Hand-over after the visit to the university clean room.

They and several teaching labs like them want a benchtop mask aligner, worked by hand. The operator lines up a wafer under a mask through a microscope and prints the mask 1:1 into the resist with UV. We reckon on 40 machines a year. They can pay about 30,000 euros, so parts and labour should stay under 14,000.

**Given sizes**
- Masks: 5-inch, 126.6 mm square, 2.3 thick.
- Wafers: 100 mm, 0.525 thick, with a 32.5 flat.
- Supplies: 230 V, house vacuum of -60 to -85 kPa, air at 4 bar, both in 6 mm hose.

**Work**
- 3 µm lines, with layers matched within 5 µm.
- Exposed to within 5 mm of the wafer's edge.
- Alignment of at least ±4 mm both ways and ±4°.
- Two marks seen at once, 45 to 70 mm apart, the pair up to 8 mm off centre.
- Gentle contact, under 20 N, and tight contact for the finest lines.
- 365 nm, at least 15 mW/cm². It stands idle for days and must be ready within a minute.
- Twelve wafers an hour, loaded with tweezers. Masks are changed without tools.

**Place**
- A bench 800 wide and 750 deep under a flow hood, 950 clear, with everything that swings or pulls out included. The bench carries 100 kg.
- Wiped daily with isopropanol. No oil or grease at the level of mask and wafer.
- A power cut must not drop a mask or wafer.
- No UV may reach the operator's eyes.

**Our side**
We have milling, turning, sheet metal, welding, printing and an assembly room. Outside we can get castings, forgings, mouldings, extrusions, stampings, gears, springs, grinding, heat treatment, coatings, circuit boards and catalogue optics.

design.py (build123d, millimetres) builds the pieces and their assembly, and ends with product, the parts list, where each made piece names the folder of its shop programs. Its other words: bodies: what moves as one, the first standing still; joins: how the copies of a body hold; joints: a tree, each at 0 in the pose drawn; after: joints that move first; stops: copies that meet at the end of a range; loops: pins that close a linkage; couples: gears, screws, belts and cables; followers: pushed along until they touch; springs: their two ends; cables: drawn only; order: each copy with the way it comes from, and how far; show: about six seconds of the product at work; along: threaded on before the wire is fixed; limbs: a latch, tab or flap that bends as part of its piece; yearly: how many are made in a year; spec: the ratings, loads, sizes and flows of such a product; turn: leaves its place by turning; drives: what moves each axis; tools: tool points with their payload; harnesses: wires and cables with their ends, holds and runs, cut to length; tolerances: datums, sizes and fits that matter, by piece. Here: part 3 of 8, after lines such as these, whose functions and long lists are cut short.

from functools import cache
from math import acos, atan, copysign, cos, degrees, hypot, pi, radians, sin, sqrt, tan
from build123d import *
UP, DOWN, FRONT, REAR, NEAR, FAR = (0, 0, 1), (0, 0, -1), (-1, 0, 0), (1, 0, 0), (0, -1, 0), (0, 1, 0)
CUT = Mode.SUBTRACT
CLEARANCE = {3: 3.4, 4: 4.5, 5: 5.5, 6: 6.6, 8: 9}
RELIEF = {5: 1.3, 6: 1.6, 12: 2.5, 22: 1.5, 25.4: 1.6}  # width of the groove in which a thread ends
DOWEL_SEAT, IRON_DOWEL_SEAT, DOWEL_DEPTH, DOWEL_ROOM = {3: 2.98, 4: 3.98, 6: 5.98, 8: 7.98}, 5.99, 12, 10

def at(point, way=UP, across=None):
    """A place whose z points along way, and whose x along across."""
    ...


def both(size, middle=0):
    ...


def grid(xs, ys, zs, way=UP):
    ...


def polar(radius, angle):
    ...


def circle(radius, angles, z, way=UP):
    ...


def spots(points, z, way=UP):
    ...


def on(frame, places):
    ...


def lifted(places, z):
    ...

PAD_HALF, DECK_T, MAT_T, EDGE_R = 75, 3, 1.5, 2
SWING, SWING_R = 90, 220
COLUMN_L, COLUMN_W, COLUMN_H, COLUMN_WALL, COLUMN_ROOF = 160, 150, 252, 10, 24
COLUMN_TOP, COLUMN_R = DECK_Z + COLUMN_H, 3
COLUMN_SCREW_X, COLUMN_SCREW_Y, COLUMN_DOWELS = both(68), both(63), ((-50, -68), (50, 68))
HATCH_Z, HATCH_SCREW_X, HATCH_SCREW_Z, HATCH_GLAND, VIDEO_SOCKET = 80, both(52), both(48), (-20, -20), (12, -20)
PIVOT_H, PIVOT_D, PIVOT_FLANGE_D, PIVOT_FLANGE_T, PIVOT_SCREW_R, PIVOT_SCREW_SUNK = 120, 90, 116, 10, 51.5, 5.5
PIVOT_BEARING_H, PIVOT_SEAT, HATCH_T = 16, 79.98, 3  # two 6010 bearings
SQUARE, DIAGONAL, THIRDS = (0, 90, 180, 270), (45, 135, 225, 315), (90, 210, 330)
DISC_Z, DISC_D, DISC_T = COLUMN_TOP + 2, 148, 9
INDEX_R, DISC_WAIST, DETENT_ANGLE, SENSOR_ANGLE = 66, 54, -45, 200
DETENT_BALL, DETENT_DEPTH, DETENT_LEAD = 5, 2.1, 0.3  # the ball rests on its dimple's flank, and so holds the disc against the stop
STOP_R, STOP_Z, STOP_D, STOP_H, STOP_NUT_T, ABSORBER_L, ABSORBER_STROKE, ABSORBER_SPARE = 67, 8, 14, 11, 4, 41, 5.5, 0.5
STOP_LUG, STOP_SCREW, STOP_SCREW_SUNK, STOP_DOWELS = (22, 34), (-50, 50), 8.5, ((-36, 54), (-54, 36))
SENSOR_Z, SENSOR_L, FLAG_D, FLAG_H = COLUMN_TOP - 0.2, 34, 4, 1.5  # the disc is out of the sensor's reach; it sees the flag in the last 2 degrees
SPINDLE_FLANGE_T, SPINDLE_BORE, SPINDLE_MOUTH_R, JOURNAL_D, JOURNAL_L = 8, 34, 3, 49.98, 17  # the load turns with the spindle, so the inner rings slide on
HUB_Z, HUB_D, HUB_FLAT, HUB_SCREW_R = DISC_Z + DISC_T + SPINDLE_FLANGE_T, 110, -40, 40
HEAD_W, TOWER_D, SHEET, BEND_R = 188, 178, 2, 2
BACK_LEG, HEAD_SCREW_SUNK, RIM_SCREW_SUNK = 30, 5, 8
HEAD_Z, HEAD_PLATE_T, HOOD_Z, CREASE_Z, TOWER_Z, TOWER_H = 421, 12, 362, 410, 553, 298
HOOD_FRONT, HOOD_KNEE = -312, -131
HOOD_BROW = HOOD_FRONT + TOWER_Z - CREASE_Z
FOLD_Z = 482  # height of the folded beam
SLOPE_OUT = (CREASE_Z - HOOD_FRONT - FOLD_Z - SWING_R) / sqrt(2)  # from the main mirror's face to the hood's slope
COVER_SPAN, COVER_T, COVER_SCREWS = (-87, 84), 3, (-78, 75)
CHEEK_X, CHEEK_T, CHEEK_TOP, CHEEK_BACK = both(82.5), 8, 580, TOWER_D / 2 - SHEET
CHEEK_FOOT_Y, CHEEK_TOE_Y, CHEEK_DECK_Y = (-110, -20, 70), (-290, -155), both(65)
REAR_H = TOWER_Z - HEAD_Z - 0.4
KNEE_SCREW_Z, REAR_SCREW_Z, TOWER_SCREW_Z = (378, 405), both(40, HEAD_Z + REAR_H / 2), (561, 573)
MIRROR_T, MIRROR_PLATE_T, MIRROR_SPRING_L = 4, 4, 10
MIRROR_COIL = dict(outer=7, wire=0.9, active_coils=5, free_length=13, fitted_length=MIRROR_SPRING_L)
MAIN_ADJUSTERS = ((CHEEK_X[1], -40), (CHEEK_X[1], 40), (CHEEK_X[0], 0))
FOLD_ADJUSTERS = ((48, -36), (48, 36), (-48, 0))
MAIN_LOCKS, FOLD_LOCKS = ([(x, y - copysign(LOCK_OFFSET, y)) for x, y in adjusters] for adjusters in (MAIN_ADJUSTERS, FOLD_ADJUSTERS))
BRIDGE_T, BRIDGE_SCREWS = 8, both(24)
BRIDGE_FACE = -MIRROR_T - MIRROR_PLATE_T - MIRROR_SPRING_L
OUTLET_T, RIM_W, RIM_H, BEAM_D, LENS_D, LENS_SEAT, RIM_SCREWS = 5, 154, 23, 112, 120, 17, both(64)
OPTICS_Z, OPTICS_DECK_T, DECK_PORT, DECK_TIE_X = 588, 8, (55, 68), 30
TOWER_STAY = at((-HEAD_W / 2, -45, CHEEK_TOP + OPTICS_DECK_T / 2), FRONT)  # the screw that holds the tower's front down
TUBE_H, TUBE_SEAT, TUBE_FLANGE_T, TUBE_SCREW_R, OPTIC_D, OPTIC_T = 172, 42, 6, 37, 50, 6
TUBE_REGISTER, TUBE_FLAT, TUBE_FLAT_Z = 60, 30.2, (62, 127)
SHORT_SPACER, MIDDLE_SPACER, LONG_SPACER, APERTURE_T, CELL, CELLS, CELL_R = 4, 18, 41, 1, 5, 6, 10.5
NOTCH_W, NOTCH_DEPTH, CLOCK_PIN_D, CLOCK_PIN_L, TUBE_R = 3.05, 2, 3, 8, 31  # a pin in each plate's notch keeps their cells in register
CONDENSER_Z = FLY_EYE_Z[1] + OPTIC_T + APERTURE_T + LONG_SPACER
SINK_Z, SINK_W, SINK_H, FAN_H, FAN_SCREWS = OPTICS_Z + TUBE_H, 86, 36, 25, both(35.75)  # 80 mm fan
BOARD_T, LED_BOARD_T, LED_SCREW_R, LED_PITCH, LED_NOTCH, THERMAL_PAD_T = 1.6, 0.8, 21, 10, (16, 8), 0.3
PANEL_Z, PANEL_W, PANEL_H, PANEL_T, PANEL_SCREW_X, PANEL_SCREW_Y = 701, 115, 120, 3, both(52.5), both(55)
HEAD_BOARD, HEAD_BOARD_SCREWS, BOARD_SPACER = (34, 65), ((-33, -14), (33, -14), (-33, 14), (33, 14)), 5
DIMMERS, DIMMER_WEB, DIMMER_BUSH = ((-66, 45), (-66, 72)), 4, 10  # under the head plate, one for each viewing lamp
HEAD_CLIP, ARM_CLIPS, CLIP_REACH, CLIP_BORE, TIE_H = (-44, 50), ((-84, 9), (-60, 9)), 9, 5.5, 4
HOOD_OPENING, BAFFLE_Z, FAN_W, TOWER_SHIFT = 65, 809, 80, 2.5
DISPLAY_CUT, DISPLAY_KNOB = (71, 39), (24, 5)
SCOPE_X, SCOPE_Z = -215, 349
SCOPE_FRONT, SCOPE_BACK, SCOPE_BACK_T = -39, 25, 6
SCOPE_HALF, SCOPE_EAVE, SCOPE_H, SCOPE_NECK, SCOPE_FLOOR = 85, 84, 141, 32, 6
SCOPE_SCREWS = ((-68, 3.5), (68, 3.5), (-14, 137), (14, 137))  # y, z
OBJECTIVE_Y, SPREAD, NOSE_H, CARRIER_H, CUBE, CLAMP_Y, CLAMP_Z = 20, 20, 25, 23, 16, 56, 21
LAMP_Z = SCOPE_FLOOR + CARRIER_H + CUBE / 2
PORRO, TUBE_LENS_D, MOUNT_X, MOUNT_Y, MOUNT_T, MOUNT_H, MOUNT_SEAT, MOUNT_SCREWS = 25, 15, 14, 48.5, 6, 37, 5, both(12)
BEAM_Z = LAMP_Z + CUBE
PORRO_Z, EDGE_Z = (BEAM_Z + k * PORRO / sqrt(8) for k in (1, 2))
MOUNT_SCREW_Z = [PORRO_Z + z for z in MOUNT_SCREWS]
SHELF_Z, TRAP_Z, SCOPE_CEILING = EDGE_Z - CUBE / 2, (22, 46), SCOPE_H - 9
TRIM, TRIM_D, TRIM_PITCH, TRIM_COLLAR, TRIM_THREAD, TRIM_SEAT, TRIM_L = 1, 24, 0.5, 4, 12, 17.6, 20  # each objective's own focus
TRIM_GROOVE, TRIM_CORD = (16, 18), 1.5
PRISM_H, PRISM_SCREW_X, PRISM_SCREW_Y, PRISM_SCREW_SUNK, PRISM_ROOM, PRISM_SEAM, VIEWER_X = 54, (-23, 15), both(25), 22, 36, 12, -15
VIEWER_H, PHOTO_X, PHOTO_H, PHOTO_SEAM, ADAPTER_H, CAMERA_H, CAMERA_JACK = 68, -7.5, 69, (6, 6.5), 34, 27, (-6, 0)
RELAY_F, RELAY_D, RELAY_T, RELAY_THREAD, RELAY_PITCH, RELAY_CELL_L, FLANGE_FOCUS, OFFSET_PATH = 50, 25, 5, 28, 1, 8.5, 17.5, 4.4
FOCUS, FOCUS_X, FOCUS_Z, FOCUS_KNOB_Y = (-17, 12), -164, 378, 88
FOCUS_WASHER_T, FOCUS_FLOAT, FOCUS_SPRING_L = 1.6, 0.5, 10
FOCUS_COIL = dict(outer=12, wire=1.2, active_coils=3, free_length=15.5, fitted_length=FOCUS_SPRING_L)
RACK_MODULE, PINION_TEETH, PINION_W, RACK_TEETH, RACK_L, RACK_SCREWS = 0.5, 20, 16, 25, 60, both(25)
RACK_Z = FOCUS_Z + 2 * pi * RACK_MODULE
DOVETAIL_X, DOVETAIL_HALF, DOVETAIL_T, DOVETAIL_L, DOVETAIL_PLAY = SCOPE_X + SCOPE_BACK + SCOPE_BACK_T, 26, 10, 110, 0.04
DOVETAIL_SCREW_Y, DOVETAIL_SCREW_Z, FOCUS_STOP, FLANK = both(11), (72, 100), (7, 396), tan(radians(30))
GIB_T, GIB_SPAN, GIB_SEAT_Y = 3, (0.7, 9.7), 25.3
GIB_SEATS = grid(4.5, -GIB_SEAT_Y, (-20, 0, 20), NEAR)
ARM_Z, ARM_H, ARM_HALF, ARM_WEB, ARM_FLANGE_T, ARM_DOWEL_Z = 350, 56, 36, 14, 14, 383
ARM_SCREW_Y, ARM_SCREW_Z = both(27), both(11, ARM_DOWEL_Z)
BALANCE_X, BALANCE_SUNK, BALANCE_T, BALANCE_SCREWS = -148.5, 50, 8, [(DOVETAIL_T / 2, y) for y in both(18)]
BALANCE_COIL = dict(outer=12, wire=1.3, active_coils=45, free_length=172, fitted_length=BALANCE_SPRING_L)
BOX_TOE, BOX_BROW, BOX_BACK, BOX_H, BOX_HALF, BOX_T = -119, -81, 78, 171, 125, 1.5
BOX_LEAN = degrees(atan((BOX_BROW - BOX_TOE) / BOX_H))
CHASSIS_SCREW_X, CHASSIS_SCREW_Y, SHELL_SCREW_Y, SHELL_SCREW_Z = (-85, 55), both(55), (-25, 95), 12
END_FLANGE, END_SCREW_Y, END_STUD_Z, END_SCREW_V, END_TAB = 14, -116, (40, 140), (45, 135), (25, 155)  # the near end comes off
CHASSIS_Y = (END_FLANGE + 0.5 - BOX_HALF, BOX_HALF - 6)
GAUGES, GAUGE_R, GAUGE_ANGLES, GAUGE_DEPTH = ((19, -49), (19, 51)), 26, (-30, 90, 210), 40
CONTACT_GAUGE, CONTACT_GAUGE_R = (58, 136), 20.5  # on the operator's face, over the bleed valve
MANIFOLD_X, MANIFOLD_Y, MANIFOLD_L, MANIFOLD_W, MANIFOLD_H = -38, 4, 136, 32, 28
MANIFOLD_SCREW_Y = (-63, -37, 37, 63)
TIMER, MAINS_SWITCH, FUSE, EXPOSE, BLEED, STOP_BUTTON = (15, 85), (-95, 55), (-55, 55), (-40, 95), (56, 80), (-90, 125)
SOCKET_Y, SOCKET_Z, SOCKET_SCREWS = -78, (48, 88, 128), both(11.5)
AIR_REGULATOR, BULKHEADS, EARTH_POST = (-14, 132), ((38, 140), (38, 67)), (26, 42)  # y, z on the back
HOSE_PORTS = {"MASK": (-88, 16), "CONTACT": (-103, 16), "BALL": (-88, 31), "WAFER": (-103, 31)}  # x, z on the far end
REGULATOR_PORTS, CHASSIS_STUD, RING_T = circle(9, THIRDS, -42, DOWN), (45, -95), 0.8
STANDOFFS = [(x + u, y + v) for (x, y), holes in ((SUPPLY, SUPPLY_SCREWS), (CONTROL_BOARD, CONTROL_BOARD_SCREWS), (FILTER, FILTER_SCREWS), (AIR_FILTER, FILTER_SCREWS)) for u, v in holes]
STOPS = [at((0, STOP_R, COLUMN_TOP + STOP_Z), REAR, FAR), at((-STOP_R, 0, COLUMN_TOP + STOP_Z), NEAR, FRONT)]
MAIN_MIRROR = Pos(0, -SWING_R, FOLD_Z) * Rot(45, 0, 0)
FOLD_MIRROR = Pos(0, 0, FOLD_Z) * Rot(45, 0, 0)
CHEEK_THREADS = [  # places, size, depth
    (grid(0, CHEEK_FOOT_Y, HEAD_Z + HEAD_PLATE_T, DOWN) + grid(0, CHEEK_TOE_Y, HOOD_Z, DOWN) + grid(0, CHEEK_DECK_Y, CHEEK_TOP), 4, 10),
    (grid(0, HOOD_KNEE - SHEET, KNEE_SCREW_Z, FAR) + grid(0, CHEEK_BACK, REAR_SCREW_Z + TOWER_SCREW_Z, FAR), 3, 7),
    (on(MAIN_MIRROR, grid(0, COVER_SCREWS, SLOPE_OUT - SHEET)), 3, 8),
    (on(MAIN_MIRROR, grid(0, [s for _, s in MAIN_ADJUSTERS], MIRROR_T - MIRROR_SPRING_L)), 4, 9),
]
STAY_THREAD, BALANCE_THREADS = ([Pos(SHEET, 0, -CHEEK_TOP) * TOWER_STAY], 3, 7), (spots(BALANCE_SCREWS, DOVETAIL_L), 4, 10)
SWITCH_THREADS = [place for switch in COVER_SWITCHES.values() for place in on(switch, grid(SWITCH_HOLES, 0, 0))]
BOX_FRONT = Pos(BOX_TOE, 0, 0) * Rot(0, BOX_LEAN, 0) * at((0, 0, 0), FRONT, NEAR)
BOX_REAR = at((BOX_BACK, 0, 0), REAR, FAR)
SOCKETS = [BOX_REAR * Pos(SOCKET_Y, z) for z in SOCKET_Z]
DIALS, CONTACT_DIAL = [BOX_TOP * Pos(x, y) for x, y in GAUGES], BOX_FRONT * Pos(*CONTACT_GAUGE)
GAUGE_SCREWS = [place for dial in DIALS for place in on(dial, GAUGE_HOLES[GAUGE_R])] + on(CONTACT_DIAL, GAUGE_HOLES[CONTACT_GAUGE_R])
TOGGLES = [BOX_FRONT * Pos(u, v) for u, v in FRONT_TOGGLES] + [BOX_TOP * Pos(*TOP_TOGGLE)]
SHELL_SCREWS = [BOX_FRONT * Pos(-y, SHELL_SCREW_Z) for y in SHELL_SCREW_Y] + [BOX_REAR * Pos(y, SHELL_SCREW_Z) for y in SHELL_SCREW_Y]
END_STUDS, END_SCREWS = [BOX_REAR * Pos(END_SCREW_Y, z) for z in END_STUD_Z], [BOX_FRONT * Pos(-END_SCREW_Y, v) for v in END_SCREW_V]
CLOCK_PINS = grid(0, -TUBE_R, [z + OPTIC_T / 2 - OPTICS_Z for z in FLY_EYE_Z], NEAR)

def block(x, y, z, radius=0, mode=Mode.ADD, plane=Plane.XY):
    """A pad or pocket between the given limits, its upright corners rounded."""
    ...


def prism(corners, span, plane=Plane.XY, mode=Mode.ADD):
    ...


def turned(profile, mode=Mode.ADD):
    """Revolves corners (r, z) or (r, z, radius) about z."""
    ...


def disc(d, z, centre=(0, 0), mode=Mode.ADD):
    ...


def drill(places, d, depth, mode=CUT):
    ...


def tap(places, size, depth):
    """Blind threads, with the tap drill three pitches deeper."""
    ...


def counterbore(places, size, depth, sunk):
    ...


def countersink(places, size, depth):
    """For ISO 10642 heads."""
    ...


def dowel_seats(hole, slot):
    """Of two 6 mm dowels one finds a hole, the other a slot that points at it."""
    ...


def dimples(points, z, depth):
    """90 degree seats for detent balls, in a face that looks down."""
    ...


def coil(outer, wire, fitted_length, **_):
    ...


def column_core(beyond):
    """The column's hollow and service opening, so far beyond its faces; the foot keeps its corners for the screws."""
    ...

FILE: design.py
def make_column():
    with BuildPart() as column:
        block(both(COLUMN_L / 2), both(COLUMN_W / 2), (0, COLUMN_H), COLUMN_R)
        fillet(column.edges().group_by(Axis.Z)[-1], EDGE_R)
        # Core, service opening and the seats in the roof
        add(column_core(1), mode=CUT)
        disc(PIVOT_D, (0, COLUMN_H), mode=CUT)
        disc(PIVOT_FLANGE_D + 0.5, (COLUMN_H - PIVOT_FLANGE_T, COLUMN_H), mode=CUT)
        drill(circle(PIVOT_SCREW_R, SQUARE, COLUMN_H) + circle(INDEX_R, [SENSOR_ANGLE], COLUMN_H), 5, COLUMN_ROOF)
        drill(circle(INDEX_R, [DETENT_ANGLE], COLUMN_H), 8, COLUMN_ROOF)
        tap(spots([STOP_SCREW], COLUMN_H), 8, 15)
        drill(spots(STOP_DOWELS, COLUMN_H), DOWEL_SEAT[6], DOWEL_DEPTH + 0.6)
        tap(grid(COLUMN_SCREW_X, COLUMN_SCREW_Y, 0, DOWN), 8, 18)
        dowel_seats(*spots(COLUMN_DOWELS, 0, DOWN))
        tap(grid(HATCH_SCREW_X, COLUMN_W / 2, [HATCH_Z + z for z in HATCH_SCREW_Z], FAR), 4, 7)
    return column.part


def make_column_cover():
    with BuildPart() as cover:
        block(both(60), both(56), (0, HATCH_T), 5)
        drill(grid(HATCH_SCREW_X, HATCH_SCREW_Z, HATCH_T), CLEARANCE[4], HATCH_T)
        # For an M12 gland and a 1/2-28 BNC feed-through
        disc(12.5, (0, HATCH_T), HATCH_GLAND, CUT)
        disc(13.2, (0, HATCH_T), VIDEO_SOCKET, CUT)
    return cover.part


def make_bearing_housing():  # seats of two 6010 bearings
    seat = PIVOT_SEAT / 2
    with BuildPart() as housing:
        turned([(40.5, 0), (PIVOT_FLANGE_D / 2, 0), (PIVOT_FLANGE_D / 2, -PIVOT_FLANGE_T), (PIVOT_D / 2 - 0.02, -PIVOT_FLANGE_T), (PIVOT_D / 2 - 0.02, -COLUMN_ROOF), (PIVOT_D / 2 - 0.5, -COLUMN_ROOF - 1),
                (PIVOT_D / 2 - 0.5, -PIVOT_H), (40.5, -PIVOT_H), (seat, 0.5 - PIVOT_H), (seat, PIVOT_BEARING_H - PIVOT_H), (37, PIVOT_BEARING_H - PIVOT_H), (37, -PIVOT_BEARING_H), (seat, -PIVOT_BEARING_H), (seat, -0.5)])
        counterbore(circle(PIVOT_SCREW_R, SQUARE, 0), 5, PIVOT_FLANGE_T, PIVOT_SCREW_SUNK)
    return housing.part


def make_spindle():  # hollow, with rounded mouths, for the head's cables
    flange, top, seat, bore = DISC_Z + DISC_T - COLUMN_TOP, HUB_Z - COLUMN_TOP, JOURNAL_D / 2, SPINDLE_BORE / 2
    with BuildPart() as spindle:
        turned([(bore, -PIVOT_H - 13, SPINDLE_MOUTH_R), (24, -PIVOT_H - 13), (25, -PIVOT_H - 12), (25, -PIVOT_H - 2), (23.9, -PIVOT_H - 2), (23.9, 1 - PIVOT_H),
                (seat, 1 - PIVOT_H), (seat, JOURNAL_L - PIVOT_H), (24.5, JOURNAL_L + 2 - PIVOT_H), (24.5, -JOURNAL_L - 2), (seat, -JOURNAL_L), (seat, 0), (28.98, 0), (28.98, flange),
                (50, flange), (50, top), (22.48, top), (22.48, top + 3.5), (22, top + 4), (bore, top + 4, SPINDLE_MOUTH_R)])
        drill(circle(HUB_SCREW_R, DIAGONAL, top), CLEARANCE[6], SPINDLE_FLANGE_T)
    return spindle.part


def make_pivot_spacer():  # between the inner rings; it is lapped shorter on the bench until the pair runs without play
    return ring(58, 50.2, PIVOT_H - 2 * PIVOT_BEARING_H)


def make_index_disc():
    lead = degrees(DETENT_LEAD / INDEX_R)
    with BuildPart() as plate:
        disc(DISC_D, (0, DISC_T))
        disc(58, (0, DISC_T), mode=CUT)
        chamfer(plate.edges().filter_by(GeomType.CIRCLE), 0.8)
        # The ends of the relief meet the shock absorbers, and then the stop bushes; the dimples take the detent
        with BuildSketch() as relief:
            Rectangle(DISC_D, 2 * DISC_D, align=(Align.MAX, Align.CENTER))
            Circle(DISC_WAIST, mode=CUT)
            fillet(relief.vertices().sort_by_distance((0, 0, 0))[:2], 5.5)
        extrude(amount=DISC_T, mode=CUT)
        dimples([polar(INDEX_R, DETENT_ANGLE + a) for a in (-lead, SWING + lead)], 0, DETENT_DEPTH)
        disc(DOWEL_SEAT[FLAG_D], (0, DISC_T), polar(INDEX_R, SENSOR_ANGLE + SWING), CUT)
        countersink(circle(HUB_SCREW_R, DIAGONAL, 0, DOWN), 6, DISC_T)
    return plate.part


def make_stop_bracket():
    """About its screw; each lug takes a shock absorber, M8 x 1."""
    own, (face, back) = Pos(-STOP_SCREW[0], -STOP_SCREW[1], -COLUMN_TOP), STOP_LUG
    side = [(-face, STOP_R + 7, 1), (-back, STOP_R + 7, 1), (-back, STOP_R - 7, 2.2)]
    corners = [(-face, face), *side, (7 - STOP_R, STOP_R - 7, 8), *[(-y, -x, r) for x, y, r in side[::-1]]]
    with BuildPart() as bracket:
        prism([(x - STOP_SCREW[0], y - STOP_SCREW[1], *r) for x, y, *r in corners], (0, 2 * STOP_Z))
        drill([own * Pos(0, 0, COLUMN_TOP + 2 * STOP_Z)], PIVOT_FLANGE_D + 2, 2 * STOP_Z)
        drill(on(own, STOPS), 8, back)
        counterbore(grid(0, 0, 2 * STOP_Z), 8, 2 * STOP_Z, STOP_SCREW_SUNK)
        dowel_seats(*on(own, spots(STOP_DOWELS, COLUMN_TOP, DOWN)))
    return bracket.part


def make_stop_bush():  # locked on the absorber's nose, it ends the swing before the piston bottoms
    with BuildPart() as bush:
        disc(STOP_D, (0, STOP_H))
        disc(8, (0, STOP_H), mode=CUT)
        for y in both(STOP_D / 2):
            block(both(STOP_D), both(1, y), (STOP_H - 5, STOP_H), mode=CUT)
    return bush.part


def make_turret_hub():
    top = HEAD_Z - HUB_Z
    with BuildPart() as hub:
        turned([(22.5, 0), (HUB_D / 2 - 1, 0), (HUB_D / 2, 1), (HUB_D / 2, top), (27.45, top), (27.45, top + 3.5), (27, top + 4), (22.5, top + 4)])
        block((-HUB_D, HUB_FLAT), both(HUB_D), (0, top), mode=CUT)
        tap(circle(HUB_SCREW_R, DIAGONAL, top) + circle(HUB_SCREW_R, DIAGONAL, 0, DOWN), 6, 15)
        tap(grid(HUB_FLAT, ARM_SCREW_Y, [z - HUB_Z for z in ARM_SCREW_Z], FRONT), 6, 14)
        drill(grid(HUB_FLAT, ARM_SCREW_Y, ARM_DOWEL_Z - HUB_Z, FRONT), DOWEL_SEAT[6], DOWEL_DEPTH + 0.6)
        # Way in for the microscope's cables
        block((-HUB_D, 0), both(13), (ARM_Z + ARM_H - HUB_Z - 12, top + 4), mode=CUT)
    return hub.part


# ---- Exposure head
def make_head_plate():
    with BuildPart() as plate:
        block(both(HEAD_W / 2 - SHEET - 0.3), (HOOD_KNEE - SHEET, CHEEK_BACK - 0.3), (0, HEAD_PLATE_T), 2)
        disc(55, (0, HEAD_PLATE_T), mode=CUT)
        counterbore(circle(HUB_SCREW_R, DIAGONAL, HEAD_PLATE_T), 6, HEAD_PLATE_T, HEAD_SCREW_SUNK)
        counterbore(grid(CHEEK_X, CHEEK_FOOT_Y, 0, DOWN), 4, HEAD_PLATE_T, HEAD_SCREW_SUNK)
        drill(on(Pos(*HEAD_BOARD), spots(HEAD_BOARD_SCREWS, HEAD_PLATE_T)) + spots([HEAD_CLIP], HEAD_PLATE_T), 3, HEAD_PLATE_T)
        # Seats of the lamps' dimmers
        drill(spots(DIMMERS, HEAD_PLATE_T), 10.2, HEAD_PLATE_T)
        drill(spots(DIMMERS, HEAD_PLATE_T), 20, HEAD_PLATE_T - DIMMER_WEB)
    return plate.part


def make_cheek():
    """A side of the head's frame, about the fold mirror's centre."""
    own = Pos(0, 0, -FOLD_Z)
    front, knee, foot, roof = HOOD_FRONT + SHEET + 0.5, HOOD_KNEE - SHEET, HEAD_Z + HEAD_PLATE_T, TOWER_Z - SHEET - 0.5
    rise = CREASE_Z - HOOD_FRONT - SHEET * sqrt(2)
    corners = [(front, HOOD_Z), (knee, HOOD_Z), (knee, foot), (CHEEK_BACK, foot), (CHEEK_BACK, CHEEK_TOP), (-84, CHEEK_TOP), (-84, roof, 4.5), (roof - rise, roof, 5), (front, front + rise, 5)]
    ledge = MIRROR_T - MIRROR_SPRING_L
    with BuildPart() as cheek:
        prism([(y, z - FOLD_Z, *r) for y, z, *r in corners], both(CHEEK_T / 2), Plane.YZ)
        drill([own * at((CHEEK_T / 2, knee + 2, foot - 2), REAR)], 9, CHEEK_T)
        block(both(55), (ledge, 40), both(CHEEK_T), 4.5, CUT, Plane(own * MAIN_MIRROR * Location(Plane.YZ)))
        block((-150, -45), (-22, 45), both(CHEEK_T), 12, CUT, Plane.YZ)
        prism([(-275, -92, 10), (-160, -92, 10), (-160, -45, 10), (-190, -7, 10)], both(CHEEK_T), Plane.YZ, CUT)
        for places, size, depth in CHEEK_THREADS:
            tap(on(own, places), size, depth)
        tap(on(own, SWITCH_THREADS), 2, 6)
        drill(on(own, SWITCH_THREADS), 1.6, CHEEK_T)
        drill(on(own * FOLD_MIRROR, grid(CHEEK_T / 2, BRIDGE_SCREWS, BRIDGE_FACE - BRIDGE_T / 2, REAR)), CLEARANCE[4], CHEEK_T)
    return cheek.part


def make_mirror_bridge():
    half = CHEEK_X[1] - CHEEK_T / 2
    with BuildPart() as bridge:
        block(both(half), both(42), (-BRIDGE_T, 0))
        block(both(34), both(28), (-BRIDGE_T, 0), 8, CUT)
        drill(spots(FOLD_ADJUSTERS, 0), 4, BRIDGE_T)
        tap(grid(half, BRIDGE_SCREWS, -BRIDGE_T / 2, REAR) + grid(-half, BRIDGE_SCREWS, -BRIDGE_T / 2, FRONT), 4, 10)
    return bridge.part


def make_mirror_spring():  # 18 N
    return coil(**MIRROR_COIL)


def make_fold_mirror_plate():
    with BuildPart() as plate:
        block(both(55), both(48), (0, MIRROR_PLATE_T), 5)
        drill(spots(FOLD_ADJUSTERS, MIRROR_PLATE_T), CLEARANCE[4], MIRROR_PLATE_T)
        drill(spots(FOLD_LOCKS, MIRROR_PLATE_T), 3, MIRROR_PLATE_T)
    return plate.part


def make_main_mirror_plate():
    with BuildPart() as plate:
        block(both(88), both(48), (0, MIRROR_PLATE_T), 5)
        drill(spots(MAIN_ADJUSTERS, MIRROR_PLATE_T), CLEARANCE[4], MIRROR_PLATE_T)
        drill(spots(MAIN_LOCKS, MIRROR_PLATE_T), 3, MIRROR_PLATE_T)
    return plate.part

def make_outlet_plate():
    with BuildPart() as plate:
        block(both(HEAD_W / 2), (HOOD_FRONT + SWING_R, HOOD_KNEE + SWING_R), (0, OUTLET_T), 2)
        disc(BEAM_D, (0, OUTLET_T), mode=CUT)
        countersink(grid(CHEEK_X, [y + SWING_R for y in CHEEK_TOE_Y], 0, DOWN), 4, OUTLET_T)
        drill(grid(RIM_SCREWS, RIM_SCREWS, OUTLET_T), 4, OUTLET_T)
    return plate.part


def make_outlet_rim():
    with BuildPart() as rim:
        block(both(RIM_W / 2), both(RIM_W / 2), (0, RIM_H), 2)
        # Cell of the collimator
        disc(BEAM_D, (0, RIM_H), mode=CUT)
        disc(LENS_D + 0.4, (LENS_SEAT, RIM_H), mode=CUT)
        counterbore(grid(RIM_SCREWS, RIM_SCREWS, 0, DOWN), 4, RIM_H, RIM_SCREW_SUNK)
    return rim.part


def make_knee_plate():
    with BuildPart() as plate:
        block(both(HEAD_W / 2 - SHEET - 0.3), (0.2, HEAD_Z - HOOD_Z - 0.2), (0, SHEET), 1)
        drill(grid(CHEEK_X, [z - HOOD_Z for z in KNEE_SCREW_Z], SHEET), CLEARANCE[3], SHEET)
    return plate.part


def make_hood():
    """Nose, slope and roof in one strip, about the foot of the nose."""
    own = Pos(0, -HOOD_FRONT, -HOOD_Z)
    crease, brow, top, back = CREASE_Z - HOOD_Z, HOOD_BROW - HOOD_FRONT, TOWER_Z - HOOD_Z, -TOWER_D / 2 - HOOD_FRONT - 0.3
    mitre = SHEET * tan(radians(22.5))
    with BuildPart() as hood:
        prism([(0, 0), (SHEET, 0), (SHEET, crease - mitre, BEND_R), (brow + mitre, top - SHEET, BEND_R), (back, top - SHEET), (back, top), (brow, top, BEND_R + SHEET), (0, crease, BEND_R + SHEET)], both(HEAD_W / 2 - SHEET), Plane.YZ)
        # Opening to the mirror's adjusters and the cover's interlock
        block(both(87), both(HOOD_OPENING), both(5, SLOPE_OUT), 5, CUT, Plane(own * MAIN_MIRROR))
        drill(on(own * MAIN_MIRROR, grid(CHEEK_X, COVER_SCREWS, SLOPE_OUT)), 4, SHEET)
    return hood.part


def make_hood_side():
    seam = -TOWER_D / 2 - 0.3
    corners = [(HOOD_FRONT, HOOD_Z), (HOOD_KNEE, HOOD_Z), (HOOD_KNEE, HEAD_Z, 2), (seam, HEAD_Z), (seam, TOWER_Z), (HOOD_BROW, TOWER_Z, BEND_R + SHEET), (HOOD_FRONT, CREASE_Z, BEND_R + SHEET)]
    with BuildPart() as side:
        prism([(y - HOOD_FRONT, z - HOOD_Z, *r) for y, z, *r in corners], (0, SHEET))
    return side.part


def make_sloped_cover():
    with BuildPart() as cover:
        block(both(HEAD_W / 2), COVER_SPAN, (0, COVER_T), 2)
        countersink(grid(CHEEK_X, COVER_SCREWS, COVER_T), 3, COVER_T)
    return cover.part


def channel(leg, height):
    """Sheet folded to the tower's plan, open toward +y."""
    x, y = HEAD_W / 2, TOWER_D / 2
    prism([(-x, leg - y), (-x, -y, BEND_R + SHEET), (x, -y, BEND_R + SHEET), (x, leg - y), (x - SHEET, leg - y), (x - SHEET, SHEET - y, BEND_R), (SHEET - x, SHEET - y, BEND_R), (SHEET - x, leg - y)], (0, height))


def make_rear_cover():
    """One of two like halves."""  # welded along the middle of the back
    with BuildPart() as cover:
        channel(TOWER_D, REAR_H)
        split(bisect_by=Plane.YZ)
        drill(grid(CHEEK_X[1], -TOWER_D / 2, [z - HEAD_Z for z in REAR_SCREW_Z], NEAR), CLEARANCE[3], SHEET)
    return cover.part


def make_tower():
    with BuildPart() as tower:
        channel(TOWER_D - BACK_LEG, TOWER_H)
        block(both(PANEL_W / 2 + 0.5), both(PANEL_H / 2 + 0.5, PANEL_Z - TOWER_Z), (0, TOWER_D), 2.5, CUT, Plane.XZ)
        drill([Pos(0, 0, -TOWER_Z) * TOWER_STAY], CLEARANCE[4], SHEET)
    return tower.part


def make_tower_back():  # air comes in above the fan and leaves beside the heat sink
    with BuildPart() as back:
        channel(BACK_LEG, TOWER_H)
        with BuildSketch(Plane.XZ.offset(TOWER_D / 2)):
            with Locations((0, TOWER_H - 22), (0, SINK_Z + SINK_H / 2 - TOWER_Z)):
                with GridLocations(48, 8, 3, 4):
                    SlotOverall(42, 4)
        extrude(amount=-SHEET, mode=CUT)
        drill(grid(CHEEK_X, -TOWER_D / 2, [z - TOWER_Z for z in TOWER_SCREW_Z], NEAR), CLEARANCE[3], SHEET)
    return back.part


def make_tower_lid():
    with BuildPart() as lid:
        block(both(HEAD_W / 2 - SHEET), both(TOWER_D / 2 - SHEET), (0, SHEET), BEND_R)
    return lid.part


def make_air_baffle():  # parts the fan's inlet from its outlet, and leaves the tower room to be drawn forward
    with BuildPart() as baffle:
        add(make_tower_lid())
        block(both(FAN_W / 2 + 1), (-FAN_W / 2 - 1 - TOWER_SHIFT, FAN_W / 2 + 4), (0, SHEET), 4, CUT)
    return baffle.part


def make_panel_frame():
    with BuildPart() as frame:
        block(both(PANEL_W / 2 + 10), both(PANEL_H / 2 + 10), (0, PANEL_T), 4)
        block(both(PANEL_W / 2 - 11), both(PANEL_H / 2 - 11), (0, PANEL_T), 4, CUT)
        drill(grid(PANEL_SCREW_X, PANEL_SCREW_Y, PANEL_T), 3, PANEL_T)
    return frame.part


def make_display_panel():
    with BuildPart() as panel:
        block(both(PANEL_W / 2), both(PANEL_H / 2), (0, PANEL_T), 2)
        block(both(DISPLAY_CUT[0] / 2), both(DISPLAY_CUT[1] / 2), (0, PANEL_T), mode=CUT)
        countersink(grid(PANEL_SCREW_X, PANEL_SCREW_Y, PANEL_T), 3, PANEL_T)
    return panel.part


def make_optics_deck():
    with BuildPart() as deck:
        block((SHEET - HEAD_W / 2, HEAD_W / 2 - SHEET - 1), (-83, CHEEK_BACK - 0.3), (0, OPTICS_DECK_T), 5)
        tap(*STAY_THREAD)
        disc(TUBE_REGISTER, (0, OPTICS_DECK_T), mode=CUT)
        # Way down for the leads, and the two holes of their tie
        disc(20, (0, OPTICS_DECK_T), DECK_PORT, CUT)
        drill(grid(DECK_TIE_X, both(4.5, DECK_PORT[1]), OPTICS_DECK_T), 5, OPTICS_DECK_T)
        drill(grid(CHEEK_X, CHEEK_DECK_Y, OPTICS_DECK_T), CLEARANCE[4], OPTICS_DECK_T)
        drill(circle(TUBE_SCREW_R, DIAGONAL, OPTICS_DECK_T), 4, OPTICS_DECK_T)
    return deck.part


def make_lens_tube():  # takes 50 mm optics and an M52 x 1 ring
    thread, flange, register = CONDENSER_Z + OPTIC_T - 2 - OPTICS_Z, SINK_W / 2, TUBE_REGISTER / 2 - 0.03
    with BuildPart() as tube:
        turned([(27, -4), (register - 0.5, -4), (register, -3.5), (register, 0), (flange, 0), (flange, TUBE_FLANGE_T), (TUBE_R, TUBE_FLANGE_T, 1), (TUBE_R, TUBE_H - TUBE_FLANGE_T, 1), (flange, TUBE_H - TUBE_FLANGE_T), (flange, TUBE_H),
                (27, TUBE_H), (27, thread + 14), (26, thread + 13), (26, thread), (OPTIC_D / 2 + 0.05, thread), (OPTIC_D / 2 + 0.05, TUBE_SEAT), (23, TUBE_SEAT), (23, TUBE_SEAT - 4), (27, TUBE_SEAT - 8)])
        drill(circle(TUBE_SCREW_R, DIAGONAL, TUBE_FLANGE_T) + circle(TUBE_SCREW_R, DIAGONAL, TUBE_H), CLEARANCE[4], TUBE_FLANGE_T)
        drill(CLOCK_PINS, DOWEL_SEAT[CLOCK_PIN_D], CLOCK_PIN_L)
        # Flats for two tie mounts, and the way in for the LEDs' plug
        for z in TUBE_FLAT_Z:
            block(both(10), (TUBE_FLAT, SINK_W), both(8, z), mode=CUT)
        block(both(LED_NOTCH[0] / 2), (0, SINK_W), (TUBE_H - LED_NOTCH[1], TUBE_H), mode=CUT)
    return tube.part


def ring(outside, bore, height):
    with BuildPart() as piece:
        disc(outside, (0, height))
        disc(bore, (0, height), mode=CUT)
    return piece.part


def make_short_spacer():
    return ring(OPTIC_D, OPTIC_D - 4, SHORT_SPACER)


def make_middle_spacer():
    return ring(OPTIC_D, OPTIC_D - 4, MIDDLE_SPACER)


def make_long_spacer():
    return ring(OPTIC_D, OPTIC_D - 4, LONG_SPACER)


def make_aperture_plate():  # lets light through the fly-eye's cells only
    opening = both(CELLS * CELL / 2 + 0.15)
    with BuildPart() as plate:
        disc(OPTIC_D - 0.4, (0, APERTURE_T))
        block(opening, opening, (0, APERTURE_T), 0.4, CUT)
    return plate.part


def make_lens_ring():
    with BuildPart() as piece:
        turned([(23, 0), (26, 0), (26, 6), (23, 6)])
        block(both(30), both(1), (4.5, 6), mode=CUT)
    return piece.part


def lamp_disc(thickness):
    with BuildPart() as piece:
        disc(OPTIC_D + 2, (0, thickness))
        drill(circle(LED_SCREW_R, THIRDS, thickness), 3.2, thickness)
    return piece.part


def make_led_board():  # nine 365 nm LEDs in a square
    return lamp_disc(LED_BOARD_T)


def make_head_board():  # the LEDs' relay, transistor and buzzer, the viewing lamps' current sinks, and the head's plugs
    with BuildPart() as board:
        block((-60, 38), both(19), (0, BOARD_T), 2)
        drill(spots(HEAD_BOARD_SCREWS, BOARD_T), 3.2, BOARD_T)
    return board.part


def make_heat_sink():
    with BuildPart() as sink:
        block(both(SINK_W / 2), both(SINK_W / 2), (0, SINK_H), 3)
        with Locations((0, 0, SINK_H)):
            with GridLocations(9.5, 0, 7, 1):
                Box(6.5, SINK_W, 2 * (SINK_H - 12), mode=CUT)
        tap(circle(TUBE_SCREW_R, DIAGONAL, 0, DOWN), 4, 7)
        tap(on(Rot(180, 0, 0), circle(LED_SCREW_R, THIRDS, 0)), 3, 7)
        tap(grid(FAN_SCREWS, FAN_SCREWS, SINK_H), 4, 11)
    return sink.part


# ---- Microscope
def flank_at(x):
    """Half the width of the 60 degree dovetail, so far from its root."""
    return DOVETAIL_HALF + (x + 1 - DOVETAIL_T) * FLANK


def dovetail_way():
    """Corners of the arm's way, which is wider on the gib's side."""
    side = [(DOVETAIL_X - FOCUS_X + x, flank_at(x) + DOVETAIL_PLAY) for x in (0, DOVETAIL_T + DOVETAIL_PLAY)]
    return [(x, -y - GIB_T) for x, y in side] + side[::-1]


def make_microscope_arm():
    """About the focus pinion's axis."""
    root, slide, z = HUB_FLAT - FOCUS_X, DOVETAIL_X - FOCUS_X, (ARM_Z - FOCUS_Z, ARM_Z + ARM_H - FOCUS_Z)
    side = [(slide + 0.5, ARM_HALF), (24, ARM_HALF, 4), (24, ARM_WEB, 7.5), (root - ARM_FLANGE_T, ARM_WEB, 7.5), (root - ARM_FLANGE_T, ARM_HALF, 2), (root, ARM_HALF)]
    with BuildPart() as arm:
        prism([(x, -y, *r) for x, y, *r in side] + side[::-1], z)
        block((36, root - 26), both(15), both(20), 8, CUT, Plane.XZ)
        prism(dovetail_way(), z, mode=CUT)
        drill(lifted(on(Pos(slide, 0), GIB_SEATS), 12), 3, 12)
        block((slide, -2), both(6), z, mode=CUT)
        drill([at((0, ARM_HALF, 0), FAR)], 12, 2 * ARM_HALF)
        drill(grid(root, ARM_SCREW_Y, [h - FOCUS_Z for h in ARM_SCREW_Z], REAR), CLEARANCE[6], ARM_FLANGE_T)
        dowel_seats(*grid(root, ARM_SCREW_Y, ARM_DOWEL_Z - FOCUS_Z, REAR))
        drill([at((slide + FOCUS_STOP[0], ARM_HALF, FOCUS_STOP[1] - FOCUS_Z), FAR)], DOWEL_SEAT[4], 16)
        tap(on(Pos(-FOCUS_X, 0), spots(ARM_CLIPS, z[1])), 3, 7)
        drill(grid(BALANCE_X - FOCUS_X, 0, z[1]), BALANCE_COIL["outer"] + 0.5, BALANCE_SUNK)
    return arm.part


def gib_section():
    face = [(x, -flank_at(x) - DOVETAIL_PLAY) for x in GIB_SPAN]
    return [(x, y - GIB_T + 0.2) for x, y in face] + face[::-1]


def make_focus_gib():  # three set screws stand in its seats and take up the dovetail's play
    with BuildPart() as gib:
        prism(gib_section(), both(ARM_H / 2))
        drill(lifted(GIB_SEATS, GIB_T), 3.1, GIB_T)
    return gib.part


def make_focus_slide():
    rack, pin = RACK_Z - SCOPE_Z, FOCUS_STOP[1] - SCOPE_Z
    side = [(0, flank_at(0)), (DOVETAIL_T - 1, DOVETAIL_HALF), (DOVETAIL_T, DOVETAIL_HALF)]
    with BuildPart() as slide:
        prism([(x, -y) for x, y in side] + side[::-1], (0, DOVETAIL_L))
        block((ARM_HALF - 19, 40), (pin - FOCUS[1] - 2, pin - FOCUS[0] + 2), (FOCUS_STOP[0] - 2.5, DOVETAIL_T), 2.2, CUT, Plane.YZ)
        countersink(grid(DOVETAIL_T, DOVETAIL_SCREW_Y, DOVETAIL_SCREW_Z, REAR), 4, DOVETAIL_T)
        drill(grid(DOVETAIL_T, 0, [rack + z for z in RACK_SCREWS], REAR), 3, DOVETAIL_T)
        tap(*BALANCE_THREADS)
    return slide.part


def make_balance_bracket():
    rod = BALANCE_X - DOVETAIL_X
    side = [(0.5, 23, 1), (DOVETAIL_T, 23, 5), (rod + 8.5, 8, 6)]
    with BuildPart() as bracket:
        prism([(x, -y, r) for x, y, r in side] + side[::-1], (0, BALANCE_T))
        drill(spots(BALANCE_SCREWS, BALANCE_T), CLEARANCE[4], BALANCE_T)
        disc(DOWEL_SEAT[8], (0, BALANCE_T), (rod, 0), CUT)
    return bracket.part


def make_balance_spring():  # 30 to 45 N: carries the microscope's weight
    return coil(**BALANCE_COIL)


def make_focus_rack():
    """Its pitch line is x = 0."""
    pitch, flank = pi * RACK_MODULE, tan(radians(20))
    wide, narrow = pitch / 4 + RACK_MODULE * flank + 0.01, pitch / 4 - 1.25 * RACK_MODULE * flank + 0.01
    with BuildPart() as rack:
        block((-5, RACK_MODULE), both(5), both(RACK_L / 2))
        with BuildSketch(Plane.XZ):
            with GridLocations(0, pitch, 1, RACK_TEETH):
                Polygon((RACK_MODULE, -wide), (RACK_MODULE, wide), (-1.25 * RACK_MODULE, narrow), (-1.25 * RACK_MODULE, -narrow), align=None)
        extrude(amount=5, both=True, mode=CUT)
        countersink(grid(RACK_MODULE, 0, RACK_SCREWS, REAR), 3, 6)
    return rack.part


def make_focus_pinion():
    pitch_r = RACK_MODULE * PINION_TEETH / 2
    base_r, tip_r, root_r = pitch_r * cos(radians(20)), pitch_r + RACK_MODULE, pitch_r - 1.25 * RACK_MODULE

    def involute(r):
        roll = sqrt((r / base_r) ** 2 - 1)
        return degrees(roll - atan(roll))

    flank = [polar(r, 90 / PINION_TEETH - 0.15 + involute(pitch_r) - involute(r)) for r in (base_r, pitch_r, tip_r)]
    other = [(x, -y) for x, y in flank]
    end = FOCUS_KNOB_Y + 14
    with BuildPart() as pinion:
        turned([(0, -end), (3.5, -end), (3.98, 0.5 - end), (3.98, end - 0.5), (3.5, end), (0, end)])
        with BuildSketch(mode=Mode.PRIVATE) as tooth:
            with BuildLine():
                ThreePointArc(*flank)
                ThreePointArc(*other)
                Line(flank[2], other[2])
                Polyline(flank[0], (root_r - 0.2, flank[0][1]), (root_r - 0.2, other[0][1]), other[0])
            make_face()
        with BuildSketch():
            Circle(root_r)
            with PolarLocations(0, PINION_TEETH):
                add(tooth.sketch)
        extrude(amount=PINION_W / 2, both=True)
        for z in both(end - 6):
            block((3.5, 5), both(4), both(6, z), mode=CUT)
    return pinion.part


def make_focus_sleeve():
    reach, seat = (FOCUS_KNOB_Y - FOCUS_WASHER_T - ARM_HALF - gap for gap in (FOCUS_FLOAT, FOCUS_SPRING_L))
    with BuildPart() as sleeve:
        turned([(4, 8.1 - ARM_HALF), (5.5, 8.1 - ARM_HALF), (6.01, 9 - ARM_HALF), (6.01, 0), (8, 0), (8, reach), (6.25, reach), (6.25, seat), (4.1, seat), (4.1, 0), (4, 0)])
    return sleeve.part


def make_focus_spring():  # 30 N on the friction washer
    return coil(**FOCUS_COIL)


def make_focus_knob():
    with BuildPart() as knob:
        turned([(4, 0), (22, 0, 1.5), (22, 18, 2), (0, 18), (0, 15), (4, 15)])
        drill([at((22, 0, 7), REAR)], 4, 20)
        drill([at((22, 0, 7), REAR)], 4.5, 9)
    return knob.part


def bridge_outline():
    return [(-SCOPE_HALF, 0, 2), (SCOPE_HALF, 0, 2), (SCOPE_HALF, SCOPE_EAVE, 2), (SCOPE_NECK, SCOPE_H), (-SCOPE_NECK, SCOPE_H), (-SCOPE_HALF, SCOPE_EAVE, 2)]


def make_microscope_bridge():
    wall = SCOPE_FRONT + 5
    with BuildPart() as bridge:
        prism(bridge_outline(), (SCOPE_FRONT, SCOPE_BACK), Plane.YZ)
        # Room of the carriers and thread of the relay's cell; the wall under the knife edge traps each lamp's spare light
        side = [(SCOPE_HALF - 4, SCOPE_FLOOR, 8), (SCOPE_HALF - 4, SCOPE_EAVE - 4, 8), (SCOPE_NECK, SCOPE_CEILING, 8)]
        prism(side + [(-y, z, r) for y, z, r in side[::-1]], (wall, SCOPE_BACK), Plane.YZ, CUT)
        trap = [(2, TRAP_Z[0]), (7, TRAP_Z[1]), (7, SHELF_Z)]
        prism(trap + [(-y, z) for y, z in trap[::-1]], (wall, SCOPE_BACK), Plane.YZ)
        countersink(grid(SCOPE_FRONT, both(MOUNT_Y + MOUNT_T / 2), MOUNT_SCREW_Z, FRONT), 3, wall - SCOPE_FRONT)
        disc(RELAY_THREAD, (SCOPE_CEILING, SCOPE_H), mode=CUT)
        with BuildSketch():
            with Locations(*[(0, y) for y in both(OBJECTIVE_Y + SPREAD / 2)]):
                SlotOverall(SPREAD + 20, 20.4, rotation=90)
        extrude(amount=SCOPE_FLOOR, mode=CUT)
        with BuildSketch(Plane.YZ.offset(SCOPE_FRONT)):
            with Locations(*[(y, CLAMP_Z) for y in both(CLAMP_Y + SPREAD / 2)]):
                SlotCenterToCenter(SPREAD, 4.5)
        extrude(amount=5, mode=CUT)
        drill([at((0, SCOPE_HALF, LAMP_Z), FAR), at((0, -SCOPE_HALF, LAMP_Z), NEAR)], 10, 4)
        drill(grid(PRISM_SCREW_X, PRISM_SCREW_Y, SCOPE_H), 4, 10)
        tap([at((SCOPE_BACK, y, z), REAR) for y, z in SCOPE_SCREWS], 3, 8)
    return bridge.part


def make_relay_cell():  # turned by its knurl through the open back until the camera sees the knife edge sharp, and then locked with varnish
    seat, crest = RELAY_D / 2 + 0.05, RELAY_THREAD / 2
    with BuildPart() as cell:
        turned([(11, -3), (15.5, -3), (15.5, 0), (crest - 0.65, 0), (crest - 0.65, 1.5), (crest, 1.5), (crest, RELAY_CELL_L - 0.65), (crest - 0.65, RELAY_CELL_L), (seat, RELAY_CELL_L), (seat, 0), (11, 0)])
    return cell.part


def make_microscope_back():
    with BuildPart() as back:
        prism(bridge_outline(), (0, SCOPE_BACK_T))
        countersink(spots(SCOPE_SCREWS, SCOPE_BACK_T), 3, SCOPE_BACK_T)
        drill(grid(DOVETAIL_SCREW_Y, DOVETAIL_SCREW_Z, SCOPE_BACK_T), 4, SCOPE_BACK_T)
    return back.part


def make_prism_mount():  # about the middle of the Porro prism, which is cemented over its two bores; either takes the tube lens
    with BuildPart() as mount:
        block((SCOPE_FRONT + 5, MOUNT_X), both(MOUNT_H / 2), (0, MOUNT_T), 1)
        drill(grid(0, both(PORRO_Z - BEAM_Z), MOUNT_T), TUBE_LENS_D - 2, MOUNT_T)
        drill(grid(0, both(PORRO_Z - BEAM_Z), 0, DOWN), TUBE_LENS_D + 0.1, MOUNT_SEAT)
        tap(grid(SCOPE_FRONT + 5, MOUNT_SCREWS, MOUNT_T / 2, FRONT), 3, 7)
    return mount.part


def objective_carrier(side):
    clamp = CLAMP_Y - OBJECTIVE_Y
    with BuildPart() as carrier:
        prism([(-12, 0), (clamp - 4, 0), (clamp + 4.5, 8.5), (clamp + 4.5, CARRIER_H), (-12, CARRIER_H)], (SCOPE_FRONT + 5, SCOPE_BACK - 0.1), Plane.YZ)
        disc(12, (0, CARRIER_H), mode=CUT)
        disc(18, (0, 10), mode=CUT)
        tap([at((SCOPE_FRONT + 5, clamp, CLAMP_Z - SCOPE_FLOOR), FRONT)], 4, 9)
        if side < 0:
            mirror(about=Plane.XZ, mode=Mode.REPLACE)
    return carrier.part


def make_left_carrier():
    return objective_carrier(1)


def make_right_carrier():
    return objective_carrier(-1)


def make_nosepiece():
    mouth, step, floor = (z + TRIM - NOSE_H for z in (TRIM_COLLAR, TRIM_THREAD + 1, TRIM_L + 0.5))
    with BuildPart() as nose:
        turned([(TRIM_D / 2, mouth), (18.5, mouth), (29, -12), (29, -0.2), (10, -0.2), (10, SCOPE_FLOOR), (8.98, SCOPE_FLOOR), (8.98, SCOPE_FLOOR + 8), (8.5, SCOPE_FLOOR + 9), (6, SCOPE_FLOOR + 9),
                (6, floor), (TRIM_SEAT / 2, floor), (TRIM_SEAT / 2, step + 0.8), (TRIM_SEAT / 2 + 0.5, step), (TRIM_D / 2, step)])
        block(both(40), both(OBJECTIVE_Y - 1), both(40), mode=Mode.INTERSECT)
    return nose.part


def make_focus_ring():
    """Takes an objective with the RMS thread, 20.32 x 0.706, and moves it 0.5 a turn; an O-ring's drag keeps the setting."""
    neck, spigot, (low, high) = TRIM_COLLAR + 1.5, TRIM_SEAT / 2 - 0.03, TRIM_GROOVE
    with BuildPart() as piece:
        turned([(10.16, 0), (12.5, 0), (14, 1.5), (14, TRIM_COLLAR), (TRIM_D / 2 - 0.4, TRIM_COLLAR), (TRIM_D / 2 - 0.4, neck), (TRIM_D / 2, neck), (TRIM_D / 2, TRIM_THREAD - 0.4), (TRIM_D / 2 - 0.4, TRIM_THREAD),
                (spigot, TRIM_THREAD), (spigot, low), (7.5, low), (7.5, high), (spigot, high), (spigot, TRIM_L - 0.5), (spigot - 0.5, TRIM_L), (6, TRIM_L), (6, 7), (10.16, 7)])
    return piece.part


def make_prism_housing():
    with BuildPart() as housing:
        prism([(-31, 0), (41, 0), (41, PRISM_H, 3), (-47, PRISM_H, 1), (-47, 20, 3)], both(SCOPE_NECK), Plane.XZ)
        for y in both(SCOPE_NECK):
            block((-55, -29), (28, 39), both(0.5, y), 2.2, CUT, Plane.XZ)
        block((40.5, 42), both(SCOPE_NECK), both(0.5, PRISM_SEAM), mode=CUT)
        # Room of the offset prism and seat of the head's ring dovetail
        block((-27, 14), both(14), (0, PRISM_ROOM), 5.5, CUT)
        disc(20, (0, PRISM_H), (VIEWER_X, 0), CUT)
        disc(42, (PRISM_H - 8, PRISM_H), (VIEWER_X, 0), CUT)
        drill([at((VIEWER_X, SCOPE_NECK, PRISM_H - 4), FAR)], 4, 12)
        counterbore(grid(PRISM_SCREW_X, PRISM_SCREW_Y, PRISM_H), 4, PRISM_H, PRISM_SCREW_SUNK)
    return housing.part


def make_photo_tube():
    with BuildPart() as tube:
        turned([(9, -7), (10.4, -7), (11, -6.4), (11, -RELIEF[22]), (10.3, -RELIEF[22]), (10.3, 0), (13, 0), (13, PHOTO_SEAM[0]), (12.7, PHOTO_SEAM[0]), (12.7, PHOTO_SEAM[1]), (13, PHOTO_SEAM[1]),
                (13, PHOTO_H), (10.98, PHOTO_H), (10.98, PHOTO_H + 15.5), (10.5, PHOTO_H + 16), (9, PHOTO_H + 16)])
    return tube.part


def make_camera_adapter():
    """Ends in the C-mount thread, 25.4 x 0.794."""
    with BuildPart() as adapter:
        turned([(11, 0), (14, 0), (14.5, 0.5), (14.5, 22), (13.2, 23.5), (13.2, ADAPTER_H), (11.8, ADAPTER_H), (11.8, ADAPTER_H + RELIEF[25.4]), (12.7, ADAPTER_H + RELIEF[25.4]),
                (12.7, ADAPTER_H + 4), (9, ADAPTER_H + 4), (9, 17), (11, 17)])
        drill([at((0, -15, 7), NEAR)], 3, 6)
    return adapter.part


# ---- Control box
def box_outline(inset, radius):
    """The box's section, so far inside its skin."""
    shift, lean = inset / cos(radians(BOX_LEAN)), tan(radians(BOX_LEAN))
    return [(BOX_BACK - inset, 0), (BOX_BACK - inset, BOX_H - inset, radius), (BOX_BROW + shift - inset * lean, BOX_H - inset, radius), (BOX_TOE + shift, 0)]


def make_box_shell():
    with BuildPart() as shell:
        toe = (BOX_FRONT * Pos(0, BOX_T * tan(radians(BOX_LEAN)))).position
        prism(box_outline(0, 2 * BOX_T)[:-1] + [(toe.X, toe.Z)] + box_outline(BOX_T, BOX_T)[::-1], both(BOX_HALF - BOX_T), Plane.XZ)
        drill(DIALS, 2 * GAUGE_R + 1, BOX_T)
        drill(TOGGLES, 12.3, BOX_T)
        drill(SOCKETS, 20, BOX_T)
        screws = GAUGE_SCREWS + [p for socket in SOCKETS for p in on(socket, grid(SOCKET_SCREWS, SOCKET_SCREWS, 0))]
        drill(screws + SHELL_SCREWS + grid(MANIFOLD_X, [MANIFOLD_Y + y for y in MANIFOLD_SCREW_Y], BOX_H), CLEARANCE[3], BOX_T)
        for points, d in (([AIR_REGULATOR], 28.4), (BULKHEADS, 12.3), ([EARTH_POST], CLEARANCE[4])):
            drill(on(BOX_REAR, spots(points, 0)), d, BOX_T)
        # Flush studs, nuts and notch for the near end
        drill(END_STUDS, 3, BOX_T)
        drill(END_SCREWS, 4.2, BOX_T)
        block((BOX_HALF - 2 * BOX_T - 0.2, BOX_HALF + 5), (END_TAB[0] - 2, END_TAB[1] + 2), (-BOX_T, 0), 1, CUT, Plane(BOX_FRONT))
        # The operator's face
        for points, d in (([FUSE, EXPOSE, BLEED], 12.3), ([STOP_BUTTON], 22.3), ([CONTACT_GAUGE], 2 * CONTACT_GAUGE_R + 1)):
            drill(on(BOX_FRONT, spots(points, 0)), d, BOX_T)
        for (u, v), width, height in ((TIMER, 45, 45), (MAINS_SWITCH, 19.2, 12.9)):
            block(both(width / 2, u), both(height / 2, v), (-BOX_T, 0), 0, CUT, Plane(BOX_FRONT))
    return shell.part


def end_flange(plane, span):
    """Bent up from the box's near end; the plane's x leads into the plate from the flange's outer face."""
    prism([(3 * BOX_T, 0), (0, 0, 2 * BOX_T), (0, END_FLANGE), (BOX_T, END_FLANGE), (BOX_T, BOX_T, BOX_T), (3 * BOX_T, BOX_T)], span, plane)


def make_right_box_end():  # its rear flange hooks on two studs inside the shell, and its front flange is screwed to the operator's face
    own = Pos(0, BOX_HALF, 0)
    back = BOX_BACK - BOX_T
    rear = Plane((back, 0, 0), x_dir=FRONT, z_dir=DOWN)
    front = Plane((own * BOX_FRONT * Pos(BOX_HALF, 0, BOX_T)).position, x_dir=-Plane(BOX_FRONT).z_dir, z_dir=Plane(BOX_FRONT).y_dir)
    with BuildPart() as end:
        prism([(back - 3 * BOX_T, 0), (back - 3 * BOX_T, BOX_H), *box_outline(0, 2 * BOX_T)[2:]], (-BOX_T, 0), Plane.XZ)
        block((0, 3 * BOX_T), (0, BOX_T), (END_TAB[0] - BOX_T, END_TAB[1] + BOX_T), 0, CUT, front)
        end_flange(rear, (2 * BOX_T - BOX_H, 0))
        end_flange(front, END_TAB)
        drill(on(own, lifted(END_STUDS, -BOX_T) + lifted(END_SCREWS, BOX_T)), CLEARANCE[3], BOX_T)
    return end.part


def make_left_box_end():
    with BuildPart() as end:
        prism(box_outline(0, 2 * BOX_T), (0, BOX_T))
        drill(spots(HOSE_PORTS.values(), BOX_T), 6.3, BOX_T)
    return end.part


def make_box_chassis():
    lip, back = 22, BOX_BACK - BOX_T
    outer, inner = [(BOX_FRONT * Pos(0, lip, -k * BOX_T)).position for k in (1, 2)]
    lean = tan(radians(BOX_LEAN))
    with BuildPart() as chassis:
        prism([(outer.X, outer.Z), (outer.X - outer.Z * lean, 0, 2 * BOX_T), (back, 0, 2 * BOX_T), (back, lip), (back - BOX_T, lip), (back - BOX_T, BOX_T, BOX_T),
               (inner.X - (inner.Z - BOX_T) * lean, BOX_T, BOX_T), (inner.X, inner.Z)], (-CHASSIS_Y[1], -CHASSIS_Y[0]), Plane.XZ)
        drill(SHELL_SCREWS + spots(STANDOFFS, BOX_T), 4.2, 2 * BOX_T + 0.5)
        drill(grid(CHASSIS_SCREW_X, CHASSIS_SCREW_Y, BOX_T), CLEARANCE[4], BOX_T)
        disc(4, (0, BOX_T), CHASSIS_STUD, CUT)
    return chassis.part
